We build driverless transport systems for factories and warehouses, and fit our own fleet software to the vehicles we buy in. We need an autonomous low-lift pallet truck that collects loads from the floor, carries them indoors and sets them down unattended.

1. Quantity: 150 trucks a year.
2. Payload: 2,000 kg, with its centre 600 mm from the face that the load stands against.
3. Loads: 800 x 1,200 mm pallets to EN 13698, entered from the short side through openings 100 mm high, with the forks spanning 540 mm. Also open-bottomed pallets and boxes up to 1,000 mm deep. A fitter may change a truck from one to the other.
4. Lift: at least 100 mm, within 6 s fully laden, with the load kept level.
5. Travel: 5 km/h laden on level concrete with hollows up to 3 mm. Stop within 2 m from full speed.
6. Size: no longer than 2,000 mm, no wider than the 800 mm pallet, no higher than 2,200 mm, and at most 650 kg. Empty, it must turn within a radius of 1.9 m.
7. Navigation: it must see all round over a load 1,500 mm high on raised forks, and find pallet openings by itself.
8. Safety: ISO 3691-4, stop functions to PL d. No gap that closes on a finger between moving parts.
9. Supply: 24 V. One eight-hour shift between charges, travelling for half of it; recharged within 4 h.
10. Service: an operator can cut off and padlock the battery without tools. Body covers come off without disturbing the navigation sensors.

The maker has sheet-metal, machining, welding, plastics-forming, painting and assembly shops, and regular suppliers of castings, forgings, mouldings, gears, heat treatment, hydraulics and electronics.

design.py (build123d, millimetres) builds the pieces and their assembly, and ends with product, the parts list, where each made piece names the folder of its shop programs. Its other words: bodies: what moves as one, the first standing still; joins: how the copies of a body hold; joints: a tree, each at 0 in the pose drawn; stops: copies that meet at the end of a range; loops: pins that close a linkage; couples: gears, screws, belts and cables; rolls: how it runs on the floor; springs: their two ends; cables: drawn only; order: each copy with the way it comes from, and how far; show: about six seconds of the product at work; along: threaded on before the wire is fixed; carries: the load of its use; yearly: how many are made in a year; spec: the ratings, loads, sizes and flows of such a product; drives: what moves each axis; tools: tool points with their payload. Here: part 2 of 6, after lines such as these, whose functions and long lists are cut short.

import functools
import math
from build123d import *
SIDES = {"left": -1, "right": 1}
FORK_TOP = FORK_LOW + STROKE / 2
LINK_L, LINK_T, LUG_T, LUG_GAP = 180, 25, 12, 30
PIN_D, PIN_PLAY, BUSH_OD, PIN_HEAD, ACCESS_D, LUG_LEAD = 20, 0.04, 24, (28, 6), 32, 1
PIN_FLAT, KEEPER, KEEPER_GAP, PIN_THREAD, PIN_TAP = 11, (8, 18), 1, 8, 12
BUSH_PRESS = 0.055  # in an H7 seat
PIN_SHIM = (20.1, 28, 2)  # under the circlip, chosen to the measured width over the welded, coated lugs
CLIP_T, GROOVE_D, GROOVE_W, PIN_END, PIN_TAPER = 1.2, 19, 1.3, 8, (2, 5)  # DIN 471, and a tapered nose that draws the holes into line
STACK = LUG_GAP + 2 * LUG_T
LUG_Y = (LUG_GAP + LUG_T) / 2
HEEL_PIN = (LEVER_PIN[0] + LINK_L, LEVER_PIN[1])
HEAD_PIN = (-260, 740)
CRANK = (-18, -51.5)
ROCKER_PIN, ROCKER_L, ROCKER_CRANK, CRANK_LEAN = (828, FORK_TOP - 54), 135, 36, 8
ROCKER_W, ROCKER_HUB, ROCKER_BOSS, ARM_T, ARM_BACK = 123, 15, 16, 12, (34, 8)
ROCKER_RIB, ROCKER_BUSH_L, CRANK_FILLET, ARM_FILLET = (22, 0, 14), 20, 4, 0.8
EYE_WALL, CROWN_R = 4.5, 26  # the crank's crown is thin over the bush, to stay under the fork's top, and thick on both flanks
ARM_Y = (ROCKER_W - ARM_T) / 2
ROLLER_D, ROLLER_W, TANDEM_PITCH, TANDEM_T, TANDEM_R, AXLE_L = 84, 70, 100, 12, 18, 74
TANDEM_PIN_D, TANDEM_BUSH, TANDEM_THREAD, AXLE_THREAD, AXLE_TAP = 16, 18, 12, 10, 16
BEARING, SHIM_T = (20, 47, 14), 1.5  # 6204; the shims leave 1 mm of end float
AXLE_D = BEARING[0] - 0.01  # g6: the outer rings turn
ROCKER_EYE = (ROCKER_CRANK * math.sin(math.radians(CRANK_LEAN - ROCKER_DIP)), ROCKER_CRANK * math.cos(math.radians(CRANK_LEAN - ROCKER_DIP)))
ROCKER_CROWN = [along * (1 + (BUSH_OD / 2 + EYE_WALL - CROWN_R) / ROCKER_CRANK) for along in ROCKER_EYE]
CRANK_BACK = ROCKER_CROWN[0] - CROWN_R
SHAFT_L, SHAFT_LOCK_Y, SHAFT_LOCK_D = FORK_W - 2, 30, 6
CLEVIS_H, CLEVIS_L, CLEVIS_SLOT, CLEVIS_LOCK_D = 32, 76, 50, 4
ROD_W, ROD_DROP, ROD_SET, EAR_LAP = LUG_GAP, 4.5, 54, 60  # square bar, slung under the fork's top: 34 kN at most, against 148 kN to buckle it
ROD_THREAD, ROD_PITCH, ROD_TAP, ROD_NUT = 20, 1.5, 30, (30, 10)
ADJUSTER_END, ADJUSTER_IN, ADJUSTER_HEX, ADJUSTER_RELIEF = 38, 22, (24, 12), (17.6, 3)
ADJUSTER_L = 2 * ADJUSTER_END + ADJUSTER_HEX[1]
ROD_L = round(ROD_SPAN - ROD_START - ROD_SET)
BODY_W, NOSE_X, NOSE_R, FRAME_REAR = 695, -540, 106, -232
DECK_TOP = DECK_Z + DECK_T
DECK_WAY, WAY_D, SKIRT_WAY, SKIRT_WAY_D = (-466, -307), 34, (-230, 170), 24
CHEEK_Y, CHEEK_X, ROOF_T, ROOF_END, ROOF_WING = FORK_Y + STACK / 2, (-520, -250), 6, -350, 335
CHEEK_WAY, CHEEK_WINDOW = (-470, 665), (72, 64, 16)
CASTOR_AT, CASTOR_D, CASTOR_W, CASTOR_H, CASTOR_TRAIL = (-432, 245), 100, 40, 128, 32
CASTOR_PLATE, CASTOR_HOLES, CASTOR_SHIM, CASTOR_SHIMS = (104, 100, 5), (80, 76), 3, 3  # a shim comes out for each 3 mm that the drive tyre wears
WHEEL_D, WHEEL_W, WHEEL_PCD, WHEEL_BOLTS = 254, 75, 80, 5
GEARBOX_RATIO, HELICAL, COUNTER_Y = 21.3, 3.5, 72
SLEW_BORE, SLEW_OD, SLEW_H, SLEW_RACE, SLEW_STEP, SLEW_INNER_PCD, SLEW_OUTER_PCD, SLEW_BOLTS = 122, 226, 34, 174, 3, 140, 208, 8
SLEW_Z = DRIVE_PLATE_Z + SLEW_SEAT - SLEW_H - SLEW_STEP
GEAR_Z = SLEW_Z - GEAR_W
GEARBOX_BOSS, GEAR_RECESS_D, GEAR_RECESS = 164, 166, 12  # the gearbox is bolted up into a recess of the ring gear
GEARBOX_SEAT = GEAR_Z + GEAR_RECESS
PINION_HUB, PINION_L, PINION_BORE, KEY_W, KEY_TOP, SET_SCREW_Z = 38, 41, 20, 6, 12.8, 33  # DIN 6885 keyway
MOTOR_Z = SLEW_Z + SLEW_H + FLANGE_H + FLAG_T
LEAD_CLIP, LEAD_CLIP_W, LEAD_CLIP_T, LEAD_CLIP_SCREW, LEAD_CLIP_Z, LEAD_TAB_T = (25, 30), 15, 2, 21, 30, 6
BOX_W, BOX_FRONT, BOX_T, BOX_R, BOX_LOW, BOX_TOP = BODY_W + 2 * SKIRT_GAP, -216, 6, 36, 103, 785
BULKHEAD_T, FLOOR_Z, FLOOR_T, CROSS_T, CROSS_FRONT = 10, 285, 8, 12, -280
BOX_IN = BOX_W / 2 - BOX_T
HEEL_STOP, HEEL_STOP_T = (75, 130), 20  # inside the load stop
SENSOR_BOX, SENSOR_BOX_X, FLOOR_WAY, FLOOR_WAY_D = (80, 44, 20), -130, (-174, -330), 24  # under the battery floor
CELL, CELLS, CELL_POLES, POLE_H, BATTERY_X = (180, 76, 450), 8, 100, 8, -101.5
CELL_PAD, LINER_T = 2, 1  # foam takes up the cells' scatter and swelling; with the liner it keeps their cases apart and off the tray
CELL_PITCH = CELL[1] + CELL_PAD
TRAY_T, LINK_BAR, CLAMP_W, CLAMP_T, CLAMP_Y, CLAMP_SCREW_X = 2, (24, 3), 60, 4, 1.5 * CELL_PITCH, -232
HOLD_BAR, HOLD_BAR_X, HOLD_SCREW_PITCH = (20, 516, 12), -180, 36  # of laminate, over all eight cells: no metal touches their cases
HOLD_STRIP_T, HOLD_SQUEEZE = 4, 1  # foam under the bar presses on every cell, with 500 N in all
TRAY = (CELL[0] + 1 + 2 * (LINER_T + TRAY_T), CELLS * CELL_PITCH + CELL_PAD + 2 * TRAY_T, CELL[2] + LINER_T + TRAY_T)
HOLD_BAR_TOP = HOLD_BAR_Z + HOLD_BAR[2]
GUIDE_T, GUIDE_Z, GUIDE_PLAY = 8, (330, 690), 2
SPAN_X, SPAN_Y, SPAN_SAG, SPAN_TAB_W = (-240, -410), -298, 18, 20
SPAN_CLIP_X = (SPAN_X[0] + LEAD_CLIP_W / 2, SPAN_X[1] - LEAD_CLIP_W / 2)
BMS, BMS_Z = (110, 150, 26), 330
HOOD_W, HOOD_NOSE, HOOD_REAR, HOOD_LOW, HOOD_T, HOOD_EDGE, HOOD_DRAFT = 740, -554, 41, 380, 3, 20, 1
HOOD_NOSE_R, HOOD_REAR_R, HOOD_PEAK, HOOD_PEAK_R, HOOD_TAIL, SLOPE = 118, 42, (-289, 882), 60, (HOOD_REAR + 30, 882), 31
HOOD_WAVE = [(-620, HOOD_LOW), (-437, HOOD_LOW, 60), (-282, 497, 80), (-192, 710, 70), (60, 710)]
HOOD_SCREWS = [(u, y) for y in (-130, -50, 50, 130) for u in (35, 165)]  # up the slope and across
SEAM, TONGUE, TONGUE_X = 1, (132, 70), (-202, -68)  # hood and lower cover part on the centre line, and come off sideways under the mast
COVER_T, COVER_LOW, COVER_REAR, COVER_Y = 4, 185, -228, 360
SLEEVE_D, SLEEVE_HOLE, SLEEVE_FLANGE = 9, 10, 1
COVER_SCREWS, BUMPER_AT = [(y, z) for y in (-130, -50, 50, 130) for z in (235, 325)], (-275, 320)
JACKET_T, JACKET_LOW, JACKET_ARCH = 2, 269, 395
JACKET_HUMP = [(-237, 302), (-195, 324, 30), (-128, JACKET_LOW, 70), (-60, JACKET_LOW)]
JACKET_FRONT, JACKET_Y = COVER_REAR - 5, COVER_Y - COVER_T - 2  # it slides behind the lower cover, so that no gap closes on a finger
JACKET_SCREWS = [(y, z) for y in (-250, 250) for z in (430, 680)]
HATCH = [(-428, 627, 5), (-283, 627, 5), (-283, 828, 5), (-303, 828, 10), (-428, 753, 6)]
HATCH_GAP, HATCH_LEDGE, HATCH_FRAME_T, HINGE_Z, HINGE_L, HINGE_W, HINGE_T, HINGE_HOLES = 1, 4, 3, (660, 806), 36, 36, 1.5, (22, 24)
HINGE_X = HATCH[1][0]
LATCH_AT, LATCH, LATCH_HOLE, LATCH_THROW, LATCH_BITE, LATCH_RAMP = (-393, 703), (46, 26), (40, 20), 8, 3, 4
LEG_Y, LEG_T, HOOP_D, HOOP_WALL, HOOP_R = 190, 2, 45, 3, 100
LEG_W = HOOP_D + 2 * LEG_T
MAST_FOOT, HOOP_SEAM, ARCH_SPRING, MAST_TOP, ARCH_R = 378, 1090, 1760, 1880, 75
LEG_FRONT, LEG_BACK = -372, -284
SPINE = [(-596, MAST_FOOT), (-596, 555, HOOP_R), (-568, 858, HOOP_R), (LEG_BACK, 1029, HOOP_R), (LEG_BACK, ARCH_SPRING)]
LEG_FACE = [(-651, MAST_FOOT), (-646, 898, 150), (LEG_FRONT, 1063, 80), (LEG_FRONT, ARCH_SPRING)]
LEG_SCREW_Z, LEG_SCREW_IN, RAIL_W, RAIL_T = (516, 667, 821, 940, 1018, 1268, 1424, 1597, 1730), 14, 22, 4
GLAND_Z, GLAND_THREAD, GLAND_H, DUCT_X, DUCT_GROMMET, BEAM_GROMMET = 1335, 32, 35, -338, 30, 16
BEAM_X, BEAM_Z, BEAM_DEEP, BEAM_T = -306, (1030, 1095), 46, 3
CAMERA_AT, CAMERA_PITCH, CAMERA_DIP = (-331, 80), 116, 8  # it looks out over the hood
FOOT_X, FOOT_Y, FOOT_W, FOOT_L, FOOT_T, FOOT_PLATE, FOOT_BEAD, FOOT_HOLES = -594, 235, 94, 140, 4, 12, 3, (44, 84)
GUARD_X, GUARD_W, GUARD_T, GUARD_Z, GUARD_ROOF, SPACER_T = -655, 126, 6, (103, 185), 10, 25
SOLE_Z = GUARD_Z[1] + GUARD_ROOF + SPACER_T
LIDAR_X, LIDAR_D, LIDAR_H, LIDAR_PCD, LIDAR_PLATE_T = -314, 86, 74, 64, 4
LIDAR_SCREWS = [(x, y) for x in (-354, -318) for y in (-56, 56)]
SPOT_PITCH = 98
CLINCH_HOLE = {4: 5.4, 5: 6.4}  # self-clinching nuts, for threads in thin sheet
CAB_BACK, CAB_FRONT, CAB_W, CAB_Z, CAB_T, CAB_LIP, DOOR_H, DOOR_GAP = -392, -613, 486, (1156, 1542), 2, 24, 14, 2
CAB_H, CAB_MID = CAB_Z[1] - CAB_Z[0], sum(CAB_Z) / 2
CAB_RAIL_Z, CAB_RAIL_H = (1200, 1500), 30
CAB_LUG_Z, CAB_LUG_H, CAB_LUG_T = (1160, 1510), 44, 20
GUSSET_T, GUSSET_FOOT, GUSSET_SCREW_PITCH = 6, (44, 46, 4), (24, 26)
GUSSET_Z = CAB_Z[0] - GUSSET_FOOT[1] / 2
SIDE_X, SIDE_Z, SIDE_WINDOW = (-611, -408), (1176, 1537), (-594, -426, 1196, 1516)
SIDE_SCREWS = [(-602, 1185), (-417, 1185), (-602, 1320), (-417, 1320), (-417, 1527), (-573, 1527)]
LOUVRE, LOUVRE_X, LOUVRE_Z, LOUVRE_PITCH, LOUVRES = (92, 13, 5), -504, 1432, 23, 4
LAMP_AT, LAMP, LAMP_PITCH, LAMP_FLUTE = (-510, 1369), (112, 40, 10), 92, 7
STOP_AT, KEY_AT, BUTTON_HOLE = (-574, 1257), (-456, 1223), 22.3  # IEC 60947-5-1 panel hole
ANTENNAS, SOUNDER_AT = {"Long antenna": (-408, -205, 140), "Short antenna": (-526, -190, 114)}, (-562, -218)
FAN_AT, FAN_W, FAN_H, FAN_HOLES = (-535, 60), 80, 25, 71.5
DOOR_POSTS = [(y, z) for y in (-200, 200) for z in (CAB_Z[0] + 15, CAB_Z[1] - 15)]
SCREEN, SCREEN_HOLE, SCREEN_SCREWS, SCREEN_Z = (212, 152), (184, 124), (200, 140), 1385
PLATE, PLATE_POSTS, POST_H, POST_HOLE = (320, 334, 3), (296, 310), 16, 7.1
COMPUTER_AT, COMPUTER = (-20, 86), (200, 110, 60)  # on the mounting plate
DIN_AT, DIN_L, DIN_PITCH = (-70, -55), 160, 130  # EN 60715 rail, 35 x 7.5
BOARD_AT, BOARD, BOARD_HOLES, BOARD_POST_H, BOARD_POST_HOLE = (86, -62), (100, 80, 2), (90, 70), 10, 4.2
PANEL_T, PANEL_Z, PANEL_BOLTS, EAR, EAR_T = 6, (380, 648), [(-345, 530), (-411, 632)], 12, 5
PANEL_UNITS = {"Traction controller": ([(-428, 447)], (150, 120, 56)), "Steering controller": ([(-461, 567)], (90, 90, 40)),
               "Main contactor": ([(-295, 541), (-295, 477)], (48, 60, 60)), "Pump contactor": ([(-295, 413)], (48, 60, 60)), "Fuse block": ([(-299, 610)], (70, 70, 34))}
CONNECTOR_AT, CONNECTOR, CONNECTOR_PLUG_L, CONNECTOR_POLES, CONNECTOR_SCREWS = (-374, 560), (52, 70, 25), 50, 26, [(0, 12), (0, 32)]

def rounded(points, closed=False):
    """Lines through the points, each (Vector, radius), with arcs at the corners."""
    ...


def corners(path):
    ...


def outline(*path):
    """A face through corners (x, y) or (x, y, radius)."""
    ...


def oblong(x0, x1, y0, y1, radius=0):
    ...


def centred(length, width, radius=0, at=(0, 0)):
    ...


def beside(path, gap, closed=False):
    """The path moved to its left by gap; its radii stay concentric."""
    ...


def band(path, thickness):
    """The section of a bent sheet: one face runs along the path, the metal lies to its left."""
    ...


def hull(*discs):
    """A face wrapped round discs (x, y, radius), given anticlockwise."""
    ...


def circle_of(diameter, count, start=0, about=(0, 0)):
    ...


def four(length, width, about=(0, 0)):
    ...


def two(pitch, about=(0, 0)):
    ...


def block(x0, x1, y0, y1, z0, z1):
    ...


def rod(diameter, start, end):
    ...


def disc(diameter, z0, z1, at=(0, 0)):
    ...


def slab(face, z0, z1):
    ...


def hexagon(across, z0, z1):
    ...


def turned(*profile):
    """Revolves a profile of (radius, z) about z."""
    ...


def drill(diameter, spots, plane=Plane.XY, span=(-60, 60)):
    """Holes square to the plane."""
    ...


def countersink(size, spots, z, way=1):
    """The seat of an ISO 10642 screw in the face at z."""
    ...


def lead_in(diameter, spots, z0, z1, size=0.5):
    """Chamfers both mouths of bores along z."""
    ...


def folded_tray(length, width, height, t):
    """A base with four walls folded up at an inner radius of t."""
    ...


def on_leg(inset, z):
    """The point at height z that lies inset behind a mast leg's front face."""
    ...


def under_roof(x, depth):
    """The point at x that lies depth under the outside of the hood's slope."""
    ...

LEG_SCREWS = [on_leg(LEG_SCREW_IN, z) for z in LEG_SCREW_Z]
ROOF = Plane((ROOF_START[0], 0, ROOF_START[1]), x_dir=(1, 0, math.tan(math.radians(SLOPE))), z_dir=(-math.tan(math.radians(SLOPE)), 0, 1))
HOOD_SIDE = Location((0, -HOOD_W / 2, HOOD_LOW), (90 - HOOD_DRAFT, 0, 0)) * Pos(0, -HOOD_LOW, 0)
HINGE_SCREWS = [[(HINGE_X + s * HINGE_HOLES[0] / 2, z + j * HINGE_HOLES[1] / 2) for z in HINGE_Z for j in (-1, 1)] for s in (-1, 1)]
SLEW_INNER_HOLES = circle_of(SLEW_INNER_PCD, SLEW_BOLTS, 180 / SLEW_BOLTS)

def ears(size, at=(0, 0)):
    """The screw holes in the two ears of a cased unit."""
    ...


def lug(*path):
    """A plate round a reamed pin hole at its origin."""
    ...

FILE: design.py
def make_heel_stop():
    """Welded into the corner of fork and housing. A pallet that meets it stays 29 short of the hood's lip at either end of the stroke."""
    length, height = HEEL_STOP
    with BuildPart() as stop:
        extrude(outline((8, 0), (length, 0), (length, height, 20), (0, height), (0, 8)), HEEL_STOP_T)  # its corner clears the fork's weld
    return stop.part


BULKHEAD_TOP = BOX_TOP - CROSS_T
LEAD_NOTCH = [(-328, BULKHEAD_TOP), (-328, BULKHEAD_TOP - 36, 10), (-250, BULKHEAD_TOP - 36, 10), (-250, BULKHEAD_TOP)]  # for the battery leads


def make_bulkhead():
    with BuildPart() as wall:
        extrude(outline((-BOX_IN, FLOOR_Z - 8), (BOX_IN, FLOOR_Z - 8), (BOX_IN, BULKHEAD_TOP), *reversed(LEAD_NOTCH), (-BOX_IN, BULKHEAD_TOP)), BULKHEAD_T)
    return wall.part


def make_battery_floor():
    x, r = BOX_FRONT + BULKHEAD_T, BOX_R - BOX_T + 1
    with BuildPart() as floor:
        extrude(outline((x, -BOX_IN), (-BOX_T, -BOX_IN, r), (-BOX_T, BOX_IN, r), (x, BOX_IN)), FLOOR_T)
        drill(5, [(SENSOR_BOX_X, y) for y, _ in ears(SENSOR_BOX)])
        drill(FLOOR_WAY_D, [FLOOR_WAY])
    return floor.part


def make_battery_guide():  # takes a front corner of the tray
    wall, x, y = BOX_FRONT + BULKHEAD_T, BATTERY_X - TRAY[0] / 2 - GUIDE_PLAY, TRAY[1] / 2 + GUIDE_PLAY
    with BuildPart() as guide:
        extrude(outline((wall, y - 50), (x, y - 50, 4), (x, y), (x + 16, y, 3), (x + 16, y + 14, 4), (wall, y + 24)), GUIDE_T)
    return guide.part


CROSS_EDGE = [(CROSS_FRONT, -CHEEK_Y - 14, 20), (BOX_FRONT - 8, -BOX_IN)]


def make_cross_member():
    x = BOX_FRONT + BULKHEAD_T
    with BuildPart() as member:
        extrude(outline((x, -BOX_IN), (x, BOX_IN), *[(p[0], -p[1], *p[2:]) for p in reversed(CROSS_EDGE)], *CROSS_EDGE), CROSS_T)
        drill(8, [(CLAMP_SCREW_X, s * CLAMP_Y) for s in SIDES.values()])
        drill(6, [(SPAN_CLIP_X[0], SPAN_Y + LEAD_CLIP_SCREW)])
    return member.part


def make_head_lug():
    wall, top = BOX_FRONT - HEAD_PIN[0], BOX_TOP - CROSS_T - HEAD_PIN[1]
    return lug((wall, top), (-18, top), (-25, 14, 20), (-25, -25, 22), (wall - 14, -25, 8), (wall - 8, -100), (wall, -100))


def make_heel_lug():
    wall, low, top = -BOX_T - HEEL_PIN[0], FORK_TOP - HEEL_PIN[1], FLOOR_Z - HEEL_PIN[1]
    return lug((-30, low, 18), (wall, low), (wall, top), (-50, top))


# Lift linkage

def link_plate(*discs):
    """A plate round its bush seats, each (x, y, radius of the eye)."""
    seats = [d[:2] for d in discs]
    with BuildPart() as link:
        extrude(hull(*discs), LINK_T)
        drill(BUSH_OD, seats)
        lead_in(BUSH_OD, seats, 0, LINK_T)
    return link.part


def make_lever():
    return link_plate((0, 0, 24), (LINK_L + CRANK[0], CRANK[1], 20), (LINK_L, 0, 26))


def make_upper_link():
    return link_plate((0, 0, 22), (LINK_L, 0, 22))


ROCKER_SECTION = Plane.XZ * hull((0, 0, ROCKER_HUB), ROCKER_RIB)  # deep along the rod's thrust


def hub_roots(part, y):
    """The edges where the rocker's hub meets a face at y, on both sides."""
    return [edge for edge in part.edges() if all(abs(abs((edge @ share).Y) - y) < 0.01 for share in (0, 0.5)) and ROCKER_SECTION.distance_to(((edge @ 0.5).X, 0, (edge @ 0.5).Z)) < 0.01]


def rocker_crank():
    """Its fillets run out at the rim under the hub, where the floor is near."""
    rib = (*ROCKER_RIB[:2], ROCKER_RIB[2] + ROCKER_BOSS - ROCKER_HUB)
    with BuildPart() as crank:
        extrude(Plane.XZ * centred(ROCKER_L, ROCKER_L), LINK_T / 2, both=True)
        extrude(ROCKER_SECTION, LINK_T, both=True)
        fillet(hub_roots(crank, LINK_T / 2), CRANK_FILLET)
        extrude(Plane.XZ * hull((CRANK_BACK + 8, 0, 8), (0, 0, ROCKER_BOSS), rib, (*ROCKER_CROWN, CROWN_R)), LINK_T, both=True, mode=Mode.INTERSECT)
    return crank.part


def rocker_casting():
    with BuildPart() as rocker:
        for s in SIDES.values():
            extrude(Plane.XZ.offset(s * ARM_Y) * hull((0, 0, ROCKER_BOSS), (ROCKER_L, 0, 19), (*ARM_BACK, 20)), ARM_T / 2, both=True)
        extrude(ROCKER_SECTION, ARM_Y, both=True)
        fillet(hub_roots(rocker, ARM_Y - ARM_T / 2), ARM_FILLET)
        add(rocker_crank())
    return rocker.part


def make_rocker():
    with BuildPart() as rocker:
        add(rocker_casting())
        for size, spot in ((PIN_D, (0, 0)), (TANDEM_BUSH, (ROCKER_L, 0))):
            drill(size, [spot], Plane.XZ, (-ROCKER_W, ROCKER_W))
        drill(BUSH_OD, [ROCKER_EYE], Plane.XZ, (-LINK_T, LINK_T))
        drill(SHAFT_LOCK_D, [(0, SHAFT_LOCK_Y)])
    return rocker.part


def make_clevis():
    r = CLEVIS_H / 2
    with BuildPart() as clevis:
        extrude(Plane.XZ * outline((-r, -r, r), (CLEVIS_L, -r), (CLEVIS_L, r), (-r, r, r)), STACK / 2, both=True)
        add(slab(oblong(-2 * r, CLEVIS_SLOT, -LUG_GAP / 2, LUG_GAP / 2, 6.5), -r, r), mode=Mode.SUBTRACT)
        drill(PIN_D, [(0, 0)], Plane.XZ)
        drill(ROD_THREAD, [(0, 0)], Plane.YZ, (CLEVIS_SLOT - 8, CLEVIS_L))
        drill(CLEVIS_LOCK_D, [(0, LUG_Y)])
    return clevis.part


def adjuster_profile():
    """From the end face to the hexagon: chamfer, thread, relief."""
    r, (neck, wide) = ROD_THREAD / 2, ADJUSTER_RELIEF
    return [(r - ROD_PITCH, 0), (r, ROD_PITCH), (r, ADJUSTER_END - wide), (neck / 2, ADJUSTER_END - wide), (neck / 2, ADJUSTER_END)]


def make_rod_adjuster():
    """Left-hand in the clevis, right-hand in the rod. It is turned from below with the forks raised: one flat moves the tip by 2 mm."""
    end = adjuster_profile()
    with BuildPart() as adjuster:
        turned((0, 0), *end, *[(r, ADJUSTER_L - z) for r, z in reversed(end)], (0, ADJUSTER_L))
        add(hexagon(ADJUSTER_HEX[0], ADJUSTER_END, ADJUSTER_L - ADJUSTER_END))
    return adjuster.part


def make_push_rod():
    with BuildPart() as bar:
        extrude(centred(ROD_W, ROD_W), ROD_L)
        drill(ROD_THREAD, [(0, 0)], span=(0, ROD_TAP))
        drill(ROD_THREAD - ROD_PITCH, [(0, 0)], span=(0, ROD_TAP + 4))
    return bar.part


def make_rod_ear():
    """Two are welded to a rod's end. They arch over the rocker's hub."""
    r, top, low, heel = CLEVIS_H / 2, ROD_W / 2 - ROD_DROP - 4, -ROD_W / 2 - ROD_DROP + 4, -ROD_SET - EAR_LAP
    with BuildPart() as ear:
        extrude(outline((heel, top, 4), (heel, low, 4), (-ROD_SET + 4, low, 10), (-24, -7, 18), (-6, -r, 12), (r, -r, r - 1), (r, r, r - 1), (-ROD_SET + 10, r, 20), (-ROD_SET - 14, top, 20)), LUG_T)
        drill(PIN_D, [(0, 0)])
        lead_in(PIN_D, [(0, 0)], 0, LUG_T)
        drill(CLEVIS_LOCK_D, [(0, LUG_T / 2)], Plane.XZ)
    return ear.part


def plain_pin(length, diameter=PIN_D - PIN_PLAY):
    r = diameter / 2
    turned((0, 0), (r - 1, 0), (r, 1), (r, length - 1), (r - 1, length), (0, length))


PIN_GROOVE = STACK + PIN_SHIM[2] + 0.5
PIN_L = PIN_GROOVE + GROOVE_W + PIN_END


def make_frame_pin():
    r, head = (PIN_D - PIN_PLAY) / 2, PIN_HEAD[0] / 2
    with BuildPart() as pin:
        turned((0, -PIN_HEAD[1]), (head - 0.5, -PIN_HEAD[1]), (head, 0.5 - PIN_HEAD[1]), (head, 0), (r, 0), (r, PIN_GROOVE), (GROOVE_D / 2, PIN_GROOVE),
               (GROOVE_D / 2, PIN_GROOVE + GROOVE_W), (r, PIN_GROOVE + GROOVE_W), (r, PIN_L - PIN_TAPER[1]), (r - PIN_TAPER[0], PIN_L), (0, PIN_L))
        add(block(PIN_FLAT, head, -head, head, -PIN_HEAD[1], 0), mode=Mode.SUBTRACT)
        drill(PIN_THREAD, [(0, 0)], span=(-PIN_HEAD[1], PIN_TAP - PIN_HEAD[1]))  # takes the handle that holds, turns and draws the pin through its access hole
        drill(6.8, [(0, 0)], span=(-PIN_HEAD[1], PIN_TAP + 4 - PIN_HEAD[1]))
    return pin.part


def make_pin_keeper():
    """Welded beside the flat on a pin's head, so that the pin turns in its bush and not in the lugs."""
    with BuildPart() as keeper:
        extrude(centred(*KEEPER, 1), PIN_HEAD[1])
    return keeper.part


def make_clevis_pin():
    with BuildPart() as pin:
        plain_pin(STACK)
        drill(CLEVIS_LOCK_D, [(0, LUG_T / 2)], Plane.XZ)
    return pin.part


def make_rocker_shaft():
    with BuildPart() as shaft:
        plain_pin(SHAFT_L)
        drill(SHAFT_LOCK_D, [(0, SHAFT_L / 2 - SHAFT_LOCK_Y)], Plane.XZ)
    return shaft.part


def make_roller_axle():
    with BuildPart() as axle:
        plain_pin(AXLE_L, AXLE_D)
        for span in ((0, AXLE_TAP), (AXLE_L - AXLE_TAP, AXLE_L)):
            drill(AXLE_THREAD, [(0, 0)], span=span)
        for span in ((0, AXLE_TAP + 6), (AXLE_L - AXLE_TAP - 6, AXLE_L)):
            drill(8.5, [(0, 0)], span=span)
    return axle.part


def make_tandem_plate():
    with BuildPart() as plate:
        extrude(hull(*[(*spot, TANDEM_R) for spot in two(TANDEM_PITCH)]), TANDEM_T)
        drill(TANDEM_THREAD, [(0, 0)])
        drill(10.5, two(TANDEM_PITCH))
        countersink(AXLE_THREAD, two(TANDEM_PITCH), TANDEM_T)
    return plate.part


# Battery and power panel

TRAY_SECTION = [(-TRAY[1] / 2, TRAY[2]), (-TRAY[1] / 2, 0, 2 * TRAY_T), (TRAY[1] / 2, 0, 2 * TRAY_T), (TRAY[1] / 2, TRAY[2])]


def make_battery_tray():
    with BuildPart() as tray:
        extrude(Plane.YZ * band(TRAY_SECTION, TRAY_T), TRAY[0] / 2 - TRAY_T, both=True)
        for y in (-TRAY[1] / 2 + TRAY_T, TRAY[1] / 2):  # lifting eyes
            extrude(Plane.XZ.offset(-y) * outline((-18, TRAY[2]), (18, TRAY[2]), (18, TRAY[2] + 34, 14), (-18, TRAY[2] + 34, 14)), TRAY_T)
        drill(18, [(0, TRAY[2] + 16)], Plane.XZ, (-TRAY[1], TRAY[1]))
        drill(5, ears(BMS, (0, BMS_Z)), Plane.XZ.offset(TRAY[1] / 2))
    return tray.part


def make_tray_side():
    with BuildPart() as side:
        extrude(outline(*TRAY_SECTION), TRAY_T)
    return side.part


def make_tray_liner():
    x = (TRAY[0] - 0.5) / 2 - TRAY_T
    with BuildPart() as liner:
        extrude(Plane.XZ * band([(-x, CELL[2]), (-x, 0, 3 * LINER_T), (x, 0, 3 * LINER_T), (x, CELL[2])], LINER_T), TRAY[1] / 2 - 2 * TRAY_T, both=True)
    return liner.part


def make_cell_pad():
    with BuildPart() as pad:
        extrude(oblong(-CELL[0] / 2, CELL[0] / 2, 1, CELL[2], 4), CELL_PAD)
    return pad.part


def make_cell_link():
    with BuildPart() as link:
        extrude(centred(CELL_PITCH + LINK_BAR[0], LINK_BAR[0], 4), LINK_BAR[1])
        add([slab(centred(12, 9, 4.4, spot), 0, LINK_BAR[1]) for spot in two(CELL_PITCH)], mode=Mode.SUBTRACT)
    return link.part


def make_battery_clamp():
    x, drop, bar = BOX_FRONT + BULKHEAD_T + 3 - CLAMP_SCREW_X, HOLD_BAR_TOP - BOX_TOP, HOLD_BAR_X - CLAMP_SCREW_X
    with BuildPart() as clamp:
        extrude(Plane.XZ * band([(-16, 0), (x, 0, CLAMP_T), (x, drop, 2 * CLAMP_T), (bar + 8, drop)], CLAMP_T), CLAMP_W / 2, both=True)
        drill(9, [(0, 0)])
        drill(5.5, [(bar, y) for y, _ in two(HOLD_SCREW_PITCH)])
    return clamp.part


HOLD_SCREWS = [(0, y) for s in SIDES.values() for y, _ in two(HOLD_SCREW_PITCH, (s * CLAMP_Y, 0))]


def make_cell_bar():
    with BuildPart() as bar:
        extrude(centred(*HOLD_BAR[:2]), HOLD_BAR[2])
        drill(5, HOLD_SCREWS)
    return bar.part


def make_cell_bar_strip():
    with BuildPart() as strip:
        extrude(centred(*HOLD_BAR[:2]), -HOLD_STRIP_T)
    return strip.part


def make_power_panel():
    (front, rear), (low, top), way = CHEEK_X, PANEL_Z, CHEEK_WAY
    with BuildPart() as panel:
        extrude(outline((front, low, 6), (rear, low, 6), (rear, top, 6), (way[0] + 48, top, 6), (way[0] + 48, way[1] - 42, 10), (front, way[1] - 42, 6)), PANEL_T)
        drill(9, PANEL_BOLTS)
        drill(5, [spot for places, size in PANEL_UNITS.values() for at in places for spot in ears(size, at)])
        drill(5, [(CONNECTOR_AT[0] + x, CONNECTOR_AT[1] + z) for x, z in CONNECTOR_SCREWS])
    return panel.part


# Covers

@functools.cache
def hood_body(wall=0, low=HOOD_LOW - 10):
    """The hood as one solid, or with wall the room inside it."""
    def plan(z):
        inset = wall + (z - HOOD_LOW) * math.tan(math.radians(HOOD_DRAFT))
        y = HOOD_W / 2
        return Pos(0, 0, z) * outline(*beside([(HOOD_REAR, -y, HOOD_REAR_R), (HOOD_REAR, y, HOOD_REAR_R), (HOOD_NOSE, y, HOOD_NOSE_R), (HOOD_NOSE, -y, HOOD_NOSE_R)], inset, closed=True))

    crest = beside([HOOD_TAIL, (*HOOD_PEAK, HOOD_PEAK_R), under_roof(HOOD_NOSE - 60, 0)], wall)
    with BuildPart() as hood:
        loft([plan(low), plan(HOOD_PEAK[1] + 20)], ruled=True)
        extrude(Plane.XZ * outline(*crest, (crest[-1][0], 0), (crest[0][0], 0)), HOOD_W, both=True, mode=Mode.INTERSECT)
        rim = [edge for face in hood.faces().filter_by(lambda f: f.normal_at().Z > 0.5) for edge in face.edges()]
        fillet([edge for edge in rim if sum(edge.is_same(other) for other in rim) == 1], HOOD_EDGE - wall)
    return hood.part


def make_right_hood():
    with BuildPart() as hood:
        add(hood_body())
        add(hood_body(HOOD_T, HOOD_LOW - 20), mode=Mode.SUBTRACT)
        extrude(Plane.XZ * outline(*HOOD_WAVE, (HOOD_WAVE[-1][0], 0), (HOOD_WAVE[0][0], 0)), HOOD_W, both=True, mode=Mode.SUBTRACT)
        drill(SLEEVE_HOLE, HOOD_SCREWS, ROOF, (0, 20))
        split(bisect_by=Plane.ZX.offset(SEAM / 2))
    return hood.part


def make_left_hood():
    with BuildPart() as hood:
        add(make_right_hood())
        mirror(about=Plane.XZ, mode=Mode.REPLACE)
        add(HOOD_SIDE * slab(outline(*HATCH), -8, 8), mode=Mode.SUBTRACT)
        drill(3.4, HINGE_SCREWS[1], Plane(HOOD_SIDE), (-8, 8))
    return hood.part


def make_hood_tongue():  # bonded under one half, it keeps the other level and closes the seam over the battery
    with BuildPart() as tongue:
        extrude(centred(*TONGUE, 6), HOOD_T)
    return tongue.part


def make_hatch():
    with BuildPart() as hatch:
        extrude(outline(*beside(HATCH, HATCH_GAP, closed=True)), -HOOD_T)
        add(slab(centred(*LATCH_HOLE, 1, LATCH_AT), -HOOD_T, 0), mode=Mode.SUBTRACT)
        drill(3, HINGE_SCREWS[0])
    return hatch.part


def make_hatch_frame():  # bonded inside the hood: the hatch's ledge and the hinges' nut plate
    ledge = beside(HATCH, HATCH_LEDGE, closed=True)
    with BuildPart() as frame:
        extrude(outline(*[(x + 5 if x > HINGE_X else max(x, HOOD_NOSE + HOOD_NOSE_R), z, 8) for x, z, _ in beside(HATCH, -13, closed=True)]), -HATCH_FRAME_T)
        add(slab(outline(*[(max(x, HINGE_X + 1) if x > HINGE_X - 10 else x, z, 4) for x, z, _ in ledge]), -HATCH_FRAME_T, 0), mode=Mode.SUBTRACT)
        drill(3, HINGE_SCREWS[1])
    return frame.part


def make_right_lower_cover():
    x, y = NOSE_X - COVER_T, COVER_Y
    tuck = HOOD_LOW + 25  # the top edge lies under the hood
    side = outline((x - 1, COVER_LOW), (-392, COVER_LOW, 100), (-276, 229, 100), (COVER_REAR, 235), (COVER_REAR, 664), (-246, 664, 6), (-304, 516, 40), (-430, tuck, 10), (x - 1, tuck))
    with BuildPart() as cover:
        add(slab(band([(COVER_REAR, y), (x, y, NOSE_R + 1), (x, SEAM / 2)], COVER_T), COVER_LOW - 1, 670))
        extrude(Plane.XZ * side, BODY_W, both=True, mode=Mode.INTERSECT)
        drill(SLEEVE_HOLE, COVER_SCREWS, Plane.YZ.offset(NOSE_X))
    return cover.part


def make_left_lower_cover():
    with BuildPart() as cover:
        add(make_right_lower_cover())
        mirror(about=Plane.XZ, mode=Mode.REPLACE)
    return cover.part


def jacket_hump(gap=0):
    """What lies under the lower edge of the battery cover's sides."""
    (x0, z0), (x1, z1, _) = JACKET_HUMP[:2]
    edge = beside([(2 * x0 - x1, 2 * z0 - z1), *JACKET_HUMP[1:]], -gap)
    return outline(*edge, (edge[-1][0], 0), (edge[0][0], 0))


def make_battery_cover():
    x, y, low = JACKET_FRONT, JACKET_Y, JACKET_LOW
    with BuildPart() as cover:
        add(slab(band([(x, -y), (JACKET_T, -y, BOX_R), (JACKET_T, y, BOX_R), (x, y)], JACKET_T), low, BOX_TOP))
        extrude(Plane.XZ * jacket_hump(), BODY_W, both=True, mode=Mode.SUBTRACT)
        extrude(Plane.YZ * outline((-312, low - 5), (312, low - 5), (290, JACKET_ARCH, 20), (-290, JACKET_ARCH, 20)), 5, both=True, mode=Mode.SUBTRACT)
        drill(5.5, JACKET_SCREWS, Plane.YZ)
    return cover.part


# Mast

HOOP_Z = MAST_TOP - LEG_W / 2
HOOP = [(Vector(LEG_BACK, y, z), r) for y, z, r in ((-LEG_Y, HOOP_SEAM, 0), (-LEG_Y, HOOP_Z, ARCH_R), (LEG_Y, HOOP_Z, ARCH_R), (LEG_Y, HOOP_SEAM, 0))]
LEG_TUBE = [(Vector(p.X, 0, p.Y), r) for p, r in corners([*SPINE[:-1], (LEG_BACK, HOOP_SEAM)])]


def make_mast_tube(path):
    with BuildPart() as tube:
        with BuildSketch(Plane(path[0][0])):
            Circle(HOOP_D / 2)
            Circle(HOOP_D / 2 - HOOP_WALL, mode=Mode.SUBTRACT)
        sweep(path=rounded(path))
    return tube.part


def make_mast_hoop():
    return make_mast_tube(HOOP)


def make_leg_tube():
    return make_mast_tube(LEG_TUBE)


def make_mast_cheek():
    with BuildPart() as cheek:
        extrude(outline(*LEG_FACE, *reversed(SPINE)), LEG_T)
        drill(BEAM_GROMMET, [(CAMERA_AT[0] - 4, sum(BEAM_Z) / 2)])  # for the camera's lead
    return cheek.part


def make_mast_cover():
    with BuildPart() as cover:
        extrude(outline(*LEG_FACE, *reversed(SPINE)), LEG_T)
        drill(4.5, LEG_SCREWS)
    return cover.part


def make_mast_strip():
    with BuildPart() as strip:
        extrude(Plane.XZ * band(LEG_FACE, -LEG_T), LEG_W / 2 - LEG_T, both=True)
        drill(DUCT_GROMMET, [(0, GLAND_Z)], Plane.YZ.offset(LEG_FRONT))
        drill(CLINCH_HOLE[5], four(*GUSSET_SCREW_PITCH, (0, GUSSET_Z)), Plane.YZ.offset(LEG_FRONT))
    return strip.part


def make_mast_rail():  # takes the cover's screws
    path = beside([on_leg(0, MAST_FOOT + 100), *LEG_FACE[1:-1], (LEG_FRONT, ARCH_SPRING - 6)], -LEG_T - 0.2)
    with BuildPart() as rail:
        extrude(band(path, -RAIL_W), RAIL_T)
        drill(4, LEG_SCREWS)
    return rail.part


def arch_path(outward):
    y, z, r = LEG_Y + outward, HOOP_Z + outward, ARCH_R + outward
    return [(y, ARCH_SPRING), (y, z, r), (-y, z, r), (-y, ARCH_SPRING)]


def make_outer_arch():
    with BuildPart() as arch:
        extrude(Plane.YZ.offset(LEG_FRONT) * band(arch_path(LEG_W / 2), LEG_T), LEG_BACK - LEG_FRONT)
        drill(CLINCH_HOLE[4], LIDAR_SCREWS, Plane.XY.offset(MAST_TOP))
        drill(16, [(DUCT_X + 10, 0)], Plane.XY.offset(MAST_TOP))
    return arch.part


def make_inner_arch():
    with BuildPart() as arch:
        extrude(Plane.YZ.offset(LEG_FRONT) * band(arch_path(LEG_T - LEG_W / 2), LEG_T), LEG_BACK - LEG_FRONT)
        drill(CLINCH_HOLE[4], [(DUCT_X, y) for y, _ in two(SPOT_PITCH)], Plane.XY.offset(MAST_TOP - LEG_W))
        drill(12, [(DUCT_X, 20)], Plane.XY.offset(MAST_TOP - LEG_W))
    return arch.part


def make_arch_face():
    with BuildPart() as face:
        extrude(band(arch_path(LEG_W / 2 - LEG_T - 0.2), LEG_W - 2 * LEG_T - 0.4), LEG_T)
    return face.part


def make_mast_beam():
    (low, top), front = BEAM_Z, BEAM_X - BEAM_DEEP
    with BuildPart() as beam:
        extrude(Plane.XZ * band([(front, low), (BEAM_X, low, 2 * BEAM_T), (BEAM_X, top, 2 * BEAM_T), (front, top)], BEAM_T), LEG_Y - LEG_W / 2, both=True)
        drill(CLINCH_HOLE[4], [(CAMERA_AT[0], CAMERA_AT[1] + y) for y, _ in two(CAMERA_PITCH)], Plane.XY.offset(low), (-1, BEAM_T))
        drill(12, [CAMERA_AT], Plane.XY.offset(low), (-1, BEAM_T))
    return beam.part


CAB_RAIL = (LEG_FRONT - CAB_BACK, 2 * LEG_Y + LEG_W - 2 * LEG_T, CAB_RAIL_H)


def make_cabinet_rail():
    with BuildPart() as rail:
        Box(*CAB_RAIL)
        drill(8, two(2 * LEG_Y), Plane.YZ)
    return rail.part


def make_cabinet_gusset():
    with BuildPart() as gusset:
        extrude(outline((0, 0), (-100, 0), (-100, -10, 3), (-22, -64, 6), (-4, -60), (0, -GUSSET_FOOT[1])), GUSSET_T)
    return gusset.part


def make_gusset_foot():
    with BuildPart() as foot:
        extrude(centred(*GUSSET_FOOT[:2], 3), GUSSET_FOOT[2])
        drill(5.5, four(*GUSSET_SCREW_PITCH))
    return foot.part


def make_gland_cover():  # closes the gap between cabinet and leg
    with BuildPart() as cover:
        extrude(oblong(CAB_BACK + 0.5, LEG_FRONT - 0.5, CAB_Z[0], CAB_LUG_Z[1] + CAB_LUG_H / 2, 2), LEG_T)
    return cover.part


def make_cabinet_lug():  # backs a corner of the cabinet, where it stands out past the leg
    with BuildPart() as lug:
        extrude(oblong(CAB_BACK, LEG_FRONT - 0.5, -CAB_LUG_H / 2, CAB_LUG_H / 2, 9), CAB_LUG_T)
    return lug.part


def foot_plan(grow=0):
    """Round toward the truck's corner, nearly square under the leg."""
    x, y = FOOT_W / 2 + grow, FOOT_L / 2 + grow
    return [(x, -y, 14 + grow), (x, y, 44 + grow), (-x, y, 44 + grow), (-x, -y, 14 + grow)]


def make_foot_shell():
    tall, seam = (MAST_FOOT - SOLE_Z) / 2 - FOOT_PLATE, -FOOT_L / 2
    with BuildPart() as shell:
        add(slab(band([(0.15, seam), *foot_plan(), (-0.15, seam)], FOOT_T), -tall, tall))
    return shell.part


def make_foot_sole():
    with BuildPart() as sole:
        extrude(outline(*foot_plan()), FOOT_PLATE)
        drill(10, four(*FOOT_HOLES))
        drill(WAY_D, [(0, 0)])
    return sole.part


def make_foot_spacer():
    with BuildPart() as spacer:
        extrude(outline(*foot_plan(-3)), SPACER_T)
        drill(11, four(*FOOT_HOLES))
        drill(WAY_D, [(0, 0)])
    return spacer.part


def foot_rim():
    front, rear, y = LEG_FACE[0][0] - FOOT_X - 4, FOOT_W / 2, FOOT_L / 2 + 4
    return [(front, -y, 6), (rear, -y, 10), (rear, y, 44), (front + 14, y, 44), (front, LEG_Y - FOOT_Y + 30, 60)]

def foot_top_blank():
    front, leg = foot_rim()[0][0], LEG_Y - FOOT_Y
    with BuildPart() as top:
        extrude(outline(*foot_rim()), FOOT_PLATE)
        add(slab(oblong(front + 14, front + 32, leg - 18, leg + 18, 6), 0, FOOT_PLATE), mode=Mode.SUBTRACT)  # cable way
        drill(14, [(SPINE[0][0] - FOOT_X, leg)])  # vents the hoop
    return top.part


def make_foot_top():
    """Its rim stands out round the shell as a bead."""
    with BuildPart() as top:
        add(foot_top_blank())
        fillet([edge for face in top.faces().filter_by(Plane.XY) for edge in face.outer_wire().edges()], FOOT_BEAD)
    return top.part


def make_lidar_plate():
    with BuildPart() as plate:
        extrude(outline((-52, -66, 8), (14, -66, 16), (54, -30, 30), (54, 30, 30), (14, 66, 16), (-52, 66, 8)), LIDAR_PLATE_T)
        drill(4.5, [(x - LIDAR_X, y) for x, y in LIDAR_SCREWS] + circle_of(LIDAR_PCD, 3))
        countersink(4, circle_of(LIDAR_PCD, 3), 0, -1)
        drill(16, [(DUCT_X + 10 - LIDAR_X, 0)])
    return plate.part


def make_lidar_guard():
    r = LIDAR_D / 2 + 7
    with BuildPart() as guard:
        extrude(band([(25, 25 - r * math.sqrt(2)), (r * math.sqrt(2), 0, r), (25, r * math.sqrt(2) - 25)], LEG_T), 24)  # ends below the lidar's window
    return guard.part


# Cabinet: drawn lying on its back, x across the truck, y up

CAB = Plane((CAB_BACK, 0, CAB_MID), x_dir=(0, -1, 0), z_dir=(-1, 0, 0))
CAB_DEEP = CAB_BACK - CAB_FRONT
FAN_SLOTS = [(FAN_AT[0] + 10 * k, length) for k, length in zip(range(-3, 4), (36, 60, 70, 74, 70, 60, 36))]


def make_cabinet():
    def cut(*tools):
        add([CAB.to_local_coords(tool) for tool in tools], mode=Mode.SUBTRACT)

    y, r = CAB_H / 2, 2 * CAB_T
    with BuildPart() as cabinet:
        extrude(Plane.YZ * band([(CAB_LIP - y, CAB_DEEP), (-y, CAB_DEEP, r), (-y, 0, r), (y, 0, r), (y, CAB_DEEP, r), (y - CAB_LIP, CAB_DEEP)], CAB_T), CAB_W / 2 - CAB_T, both=True)
        cut(*[disc(6.5, CAB_MID, MAST_TOP, spot[:2]) for spot in ANTENNAS.values()], disc(BUTTON_HOLE, CAB_MID, MAST_TOP, SOUNDER_AT))
        cut(*[slab(centred(6, length, 3, (x, FAN_AT[1])), 0, CAB_MID) for x, length in FAN_SLOTS], *[disc(4.5, 0, CAB_MID, spot) for spot in four(FAN_HOLES, FAN_HOLES, FAN_AT)])
        drill(POST_HOLE, [(y, z - CAB_MID) for y, z in DOOR_POSTS], Plane.XY.offset(CAB_DEEP))
        drill(POST_HOLE, four(*PLATE_POSTS))
        drill(9, [spot for z in CAB_RAIL_Z for spot in two(2 * LEG_Y, (0, z - CAB_MID))])
        drill(GLAND_THREAD + 0.3, two(2 * LEG_Y, (0, GLAND_Z - CAB_MID)))
    return cabinet.part


def make_cabinet_side():
    with BuildPart() as side:
        extrude(oblong(CAB_FRONT, CAB_BACK, *CAB_Z, 2 * CAB_T), CAB_T)
        add(slab(oblong(*SIDE_WINDOW, 6), 0, CAB_T), mode=Mode.SUBTRACT)
        drill(CLINCH_HOLE[4], SIDE_SCREWS)
    return side.part


def make_cabinet_front():
    screen = (0, SCREEN_Z - CAB_MID)
    with BuildPart() as front:
        folded_tray(CAB_W + 2 * CAB_T, CAB_H, DOOR_H, CAB_T)
        drill(4.5, [(y, z - CAB_MID) for y, z in DOOR_POSTS])
        add(slab(centred(*SCREEN_HOLE, 3, screen), 0, CAB_T), mode=Mode.SUBTRACT)
        drill(CLINCH_HOLE[4], four(*SCREEN_SCREWS, screen))
    return front.part


LOUVRE_SPOTS = [(LOUVRE_X, LOUVRE_Z + k * LOUVRE_PITCH) for k in range(LOUVRES)]


def louvre(spot, z):
    """A hood that opens downward, standing on the plane at z."""
    (length, width, high), (x, y) = LOUVRE, spot
    low, top = y - width / 2, y + width / 2
    base = [(x - length / 2, low, z), (x + length / 2, low, z), (x + length / 2, top, z), (x - length / 2, top, z)]
    ridge = [(x - length / 2 + high, low, z + high), (x + length / 2 - high, low, z + high)]
    sides = [base, [base[0], base[1], ridge[1], ridge[0]], [base[1], base[2], ridge[1]], [base[2], base[3], ridge[0], ridge[1]], [base[3], base[0], ridge[0]]]
    return Solid(Shell([Face(Wire.make_polygon(side)) for side in sides])).fix()


def make_left_side_panel():
    with BuildPart() as panel:
        extrude(oblong(*SIDE_X, *SIDE_Z), CAB_T)
        add([louvre(spot, CAB_T) for spot in LOUVRE_SPOTS])
        add([louvre(spot, 0) for spot in LOUVRE_SPOTS], mode=Mode.SUBTRACT)
        drill(4.5, SIDE_SCREWS)
        drill(BUTTON_HOLE, [STOP_AT, KEY_AT])
        drill(8, [LAMP_AT])
        drill(CLINCH_HOLE[4], two(LAMP_PITCH, LAMP_AT))
    return panel.part


def make_right_side_panel():  # with the reset button in the key switch's place
    with BuildPart() as panel:
        add(make_left_side_panel())
        mirror(about=Plane.YZ, mode=Mode.REPLACE)
    return panel.part


def make_mounting_plate():
    with BuildPart() as plate:
        extrude(centred(*PLATE[:2], 6), PLATE[2])
        drill(4.5, four(*PLATE_POSTS))
        drill(CLINCH_HOLE[5], ears(COMPUTER, COMPUTER_AT) + two(DIN_PITCH, DIN_AT))
        drill(BOARD_POST_HOLE, four(*BOARD_HOLES, BOARD_AT))
    return plate.part


def make_interface_board():  # drivers for the lamps and the sounder
    with BuildPart() as board:
        extrude(centred(*BOARD[:2]), BOARD[2])
        drill(3.2, four(*BOARD_HOLES))
    return board.part


# Standard parts

SOCKETS = {3: 2.5, 4: 3, 5: 4, 6: 5, 8: 6, 10: 8, 12: 10}
CAP_HEADS = {3: 5.5, 4: 7, 5: 8.5, 6: 10, 8: 13, 10: 16, 12: 18}
BUTTON_HEADS = {3: 5.7, 4: 7.6, 5: 9.5, 6: 10.5, 8: 14}


@functools.cache
def make_screw(standard, size, length):
    r, tip = size / 2, min(0.12 * size, 0.6)
    shank = [(0, -length), (r - tip, -length), (r, tip - length)]
    with BuildPart() as screw:
        if standard == "ISO4762":
            head, top = CAP_HEADS[size] / 2, size
            turned(*shank, (r, 0), (head, 0), (head, 0.9 * top), (head - 0.1 * size, top), (0, top))
        elif standard == "ISO7380":
            head, top = BUTTON_HEADS[size] / 2, 0.55 * size
            turned(*shank, (r, 0), (head, 0), (head, 0.08 * size), (0.75 * head, 0.36 * size), (0.42 * head, top), (0, top))
        elif standard == "ISO10642":
            top = 0
            turned(*shank, (r, -0.62 * size), (1.12 * size, 0), (0, 0))
        else:
            top = 0
            turned(*shank, (r, 0), (0, 0))
        add(hexagon(SOCKETS[size] * (1 if standard == "ISO4762" else 0.7), top - 0.35 * size, top), mode=Mode.SUBTRACT)
    return screw.part


def make_nut(size, across, height):
    with BuildPart() as nut:
        add(hexagon(across, 0, height))
        drill(size, [(0, 0)])
    return nut.part


def make_ring(bore, outside, length):
    with BuildPart() as ring:
        add(disc(outside, 0, length))
        drill(bore, [(0, 0)], span=(0, length))
    return ring.part


@functools.cache
def make_bush(bore, outside, length):
    r = (outside + BUSH_PRESS) / 2
    with BuildPart() as bush:
        turned((bore / 2, 0), (r - 0.35, 0), (r, 1), (r, length - 1), (r - 0.35, length), (bore / 2, length))
    return bush.part


def make_circlip():  # DIN 471
    with BuildPart() as clip:
        add([disc(GROOVE_D + 4.2, 0, CLIP_T, (0, 0.5)), block(-5.8, 5.8, -12.6, 0, 0, CLIP_T)])
        drill(GROOVE_D, [(0, 0)])
        add(block(-1.8, 1.8, -20, 0, 0, CLIP_T), mode=Mode.SUBTRACT)
        drill(2, two(7.6, (0, -10.9)))
    return clip.part


def make_spring_pin(size, length):  # ISO 8752, as fitted: free, it is 0.4 to 0.8 larger
    with BuildPart() as pin:
        turned((0.3 * size, 0), (0.42 * size, 0), (size / 2, -1), (size / 2, 1 - length), (0.42 * size, -length), (0.3 * size, -length))
        add(block(-0.06 * size, 0.06 * size, -size, 0, -length, 0), mode=Mode.SUBTRACT)
    return pin.part


def make_clinch_nut(size, outside):
    with BuildPart() as nut:
        turned((size / 2, -0.9), (CLINCH_HOLE[size] / 2, -0.9), (CLINCH_HOLE[size] / 2, 0), (outside / 2, 0), (outside / 2, 2), (size / 2, 2))
    return nut.part


def make_stud(size, length):
    with BuildPart() as pin:
        turned((0, 0), (size / 2, 0), (size / 2, length - 0.6), (size / 2 - 0.6, length), (0, length))
    return pin.part


def make_sleeve(length):
    """Takes the screw's force past a plastic cover."""
    with BuildPart() as sleeve:
        turned((3.2, -length), (SLEEVE_D / 2, -length), (SLEEVE_D / 2, 0), (8, 0), (8, SLEEVE_FLANGE), (3.2, SLEEVE_FLANGE))
    return sleeve.part


def make_grommet(hole, wall):
    r = hole / 2
    with BuildPart() as grommet:
        turned((r - 3, -2, 1), (r + 2, -2, 1), (r + 2, 0), (r, 0), (r, wall), (r + 2, wall), (r + 2, wall + 2, 1), (r - 3, wall + 2, 1))
    return grommet.part


def make_lead_clip():
    r = LEAD_CLIP[1] / 2
    with BuildPart() as clip:
        add([rod(2 * r, (0, -LEAD_CLIP_W / 2, r), (0, LEAD_CLIP_W / 2, r)), slab(oblong(0, LEAD_CLIP_SCREW + 8, -LEAD_CLIP_W / 2, LEAD_CLIP_W / 2, 2), 0, LEAD_CLIP_T)])
        drill(LEAD_CLIP[0], [(0, r)], Plane.XZ)
        drill(6.6, [(LEAD_CLIP_SCREW, 0)], span=(0, LEAD_CLIP_T))
    return clip.part


def make_window_trim():
    (length, width, radius), lip = CHEEK_WINDOW, 2
    with BuildPart() as trim:
        add([slab(centred(length + 2 * lip, width + 2 * lip, radius + lip), z, z + lip) for z in (-lip, LUG_T)] + [slab(centred(*CHEEK_WINDOW), 0, LUG_T)])
        add(slab(centred(length - 2 * lip, width - 2 * lip, radius - lip), -lip, LUG_T + lip), mode=Mode.SUBTRACT)
    return trim.part


def edge_trim(edge, wall):
    """A channel over a plate's edge; the plate lies to the right."""
    lip = 2
    with BuildPart() as trim:
        add([slab(band(beside(edge, -lip), 2 * lip), z, z + lip) for z in (-lip, wall)] + [slab(band(edge, lip), 0, wall)])
    return trim.part


def make_notch_trim():
    return edge_trim(LEAD_NOTCH, BULKHEAD_T)


def make_span_trim():
    inner, outer = (Vector(p[:2]) for p in CROSS_EDGE)
    return edge_trim([tuple(outer + (inner - outer).normalized() * along)[:2] for along in (15, 105)], CROSS_T)


def make_cover_bumper():
    high = COVER_Y - COVER_T - BODY_W / 2
    with BuildPart() as bumper:
        turned((0, 0), (10, 0), (8, high, 1.5), (0, high))
    return bumper.part


def make_blanking_plug(wall):
    """Four barbed legs catch behind the wall."""
    r, back, end = ACCESS_D / 2 - 0.1, -wall - 0.1, -wall - 4
    with BuildPart() as plug:
        turned((0, 0), (r - 1.2, 0), (r - 1.2, end), (r - 0.6, end), (r + 0.6, back - 0.8), (r + 0.6, back), (r, back), (r, 0), (r + 2.6, 0), (r + 1.6, 1.2), (0, 1.2))
        add([Rot(0, 0, angle) * block(-ACCESS_D, ACCESS_D, -6, 6, end, 0) for angle in (0, 90)], mode=Mode.SUBTRACT)
    return plug.part


def key_blank(shaft, width, z0, z1):
    """A DIN 6885 key as it lies on the +x side of a shaft along z."""
    return Plane.YZ * slab(centred(width, z1 - z0, width / 2 - 0.01, (0, (z0 + z1) / 2)), shaft / 2 - 0.58 * width, shaft / 2 + 0.42 * width)


def keyed_bore(shaft, width, z0, z1):
    add([disc(shaft, z0, z1), block(0, shaft / 2 + 0.47 * width, -width / 2, width / 2, z0, z1)], mode=Mode.SUBTRACT)


def make_key(shaft, width, z0, z1):
    with BuildPart() as key:
        add(key_blank(shaft, width, z0, z1))
    return key.part


# Wheels

def make_load_roller():
    r, y, seat = ROLLER_D / 2, ROLLER_W / 2, BEARING[1] / 2 - 0.012  # P7
    with BuildPart() as roller:
        turned((seat, -y), (r, -y, 4), (r, y, 4), (seat, y), (seat, y - BEARING[2]), (seat - 3, y - BEARING[2]), (seat - 3, BEARING[2] - y), (seat, BEARING[2] - y))
    return roller.part


def make_castor_plate():
    t = CASTOR_PLATE[2]
    with BuildPart() as plate:
        extrude(centred(*CASTOR_PLATE[:2], 8), -t)
        turned((0, -t), (30, -t), (34, -t - 5), (8, -t - 5), (8, -t - 15.2), (12, -t - 15.2), (10, -t - 19), (0, -t - 19))  # upper race and king pin
        drill(9, four(*CASTOR_HOLES))
    return plate.part


CASTOR_AXLE = (CASTOR_TRAIL, CASTOR_D / 2 - CASTOR_H)


def make_castor_fork():
    top, y, (x, z) = -CASTOR_PLATE[2] - 10, CASTOR_W / 2 + 7, CASTOR_AXLE
    with BuildPart() as fork:
        extrude(Plane.YZ * band([(y, -CASTOR_H), (y, top, 8), (-y, top, 8), (-y, -CASTOR_H)], 5), CASTOR_D, both=True)
        extrude(Plane.XZ * outline((-32, top), (-32, top - 14), (x - 8, z - 14, 12), (x + 16, z - 14, 12), (36, top)), CASTOR_D, both=True, mode=Mode.INTERSECT)
        add(Solid.make_cone(27, 33, 4.9, Plane((0, 0, top))))  # lower race
        drill(16.2, [(0, 0)], span=(top - 6, 0))
        add(rod(15, (x, -y, z), (x, y, z)))  # axle bolt in its sleeve, with head and nut
        add([Pos(x, 0, z) * Rot(90 * s, 0, 0) * hexagon(18, y, y + 7) for s in (-1, 1)])
    return fork.part


def make_castor_wheel():
    r, y = CASTOR_D / 2, CASTOR_W / 2
    half = [(7.55, y + 1.8), (14, y + 1.8), (16, y - 3), (r - 14, y - 3), (r - 12, y), (r, y, 5)]  # hub bush, side disc, tread
    with BuildPart() as wheel:
        turned(*[(p[0], -p[1], *p[2:]) for p in half], *reversed(half))
    return wheel.part


TYRE_R, WHEEL_WEB = WHEEL_D / 2 - 24, (2, 14)


def make_wheel_centre():
    y, (near, far) = WHEEL_W / 2, WHEEL_WEB
    with BuildPart() as centre:
        turned((25.05, near), (TYRE_R - 11, near, 8), (TYRE_R - 9, -y), (TYRE_R, -y), (TYRE_R, y), (TYRE_R - 9, y), (TYRE_R - 11, far, 8), (25.05, far))
        drill(13, circle_of(WHEEL_PCD, WHEEL_BOLTS, 90))
    return centre.part


def make_drive_tyre():
    r, y = WHEEL_D / 2, WHEEL_W / 2
    with BuildPart() as tyre:
        turned((TYRE_R, -y), (r, 2 - y, 7), (r, y - 2, 7), (TYRE_R, y))
    return tyre.part


# Traction gearbox, motor and steering drive. Gears inside bought units are drawn at their pitch circles

AXLE_Z, HELICAL_Z, GEARBOX_TAP, HUB_SCREW_Z = WHEEL_D / 2, (261, 272), 15, -18
INPUT_R = COUNTER_Y / (1 + HELICAL)
MOTOR_KEY, SERVO_KEY, PINION_KEY = (22, 6, -54, -22), (14, 5, -25, -5), (PINION_BORE, KEY_W, GEAR_Z - DECK_TOP + 8, GEAR_Z - DECK_TOP + 36)


def on_axle(diameter, y0, y1):
    return rod(diameter, (0, y0, AXLE_Z), (0, y1, AXLE_Z))


def make_gearbox_housing():
    low, (gear_low, gear_top) = WHEEL_D + 4, HELICAL_Z
    with BuildPart() as housing:
        add(on_axle(170, 42, 100))
        fillet(housing.edges().filter_by(GeomType.CIRCLE).sort_by(Axis.Y)[-1], 12)
        add([slab(oblong(-50, 50, 44, 98, 12), AXLE_Z, low), slab(hull((0, 0, 80), (0, COUNTER_Y, 64)), low, GEAR_Z - 4), disc(GEARBOX_BOSS, low + 12, GEARBOX_SEAT), on_axle(90, 14, 42), on_axle(96, 100, 108)])
        turned((0, GEARBOX_SEAT), (SLEW_BORE / 2 - 0.03, GEARBOX_SEAT), (SLEW_BORE / 2 - 0.03, SLEW_Z + 20), (SLEW_BORE / 2 - 2, SLEW_Z + 22), (0, SLEW_Z + 22))
        add([Pos(x, 108, z) * Rot(-90, 0, 0) * hexagon(10, 0, 4) for x, z in circle_of(76, 6, 0, (0, AXLE_Z))])  # cover screws
        add(Pos(0, 98, 232) * Rot(-90, 0, 0) * hexagon(19, 0, 7))  # grease plug
        add([disc(116, gear_low - 1, gear_top + 1, (0, COUNTER_Y)), disc(40.1, gear_low - 1, MOTOR_Z), disc(25.1, 175, gear_low, (0, COUNTER_Y)), on_axle(150, 46, 88), on_axle(40.1, 14, 96)], mode=Mode.SUBTRACT)
        drill(8, SLEW_INNER_HOLES, span=(GEARBOX_SEAT - GEARBOX_TAP, GEARBOX_SEAT))
    return housing.part


def make_gearbox_input():
    with BuildPart() as shaft:
        add([disc(2 * INPUT_R, HELICAL_Z[0], HELICAL_Z[1] + 2), disc(40, HELICAL_Z[1] + 2, MOTOR_Z - 16)])
        keyed_bore(*MOTOR_KEY[:2], MOTOR_Z - 62, MOTOR_Z)
    return shaft.part


def make_gearbox_countershaft():
    with BuildPart() as shaft:
        add([disc(2 * (COUNTER_Y - INPUT_R) - 1, *HELICAL_Z), disc(25, 204, HELICAL_Z[0]), disc(24, 178, 204)])
    return shaft.part
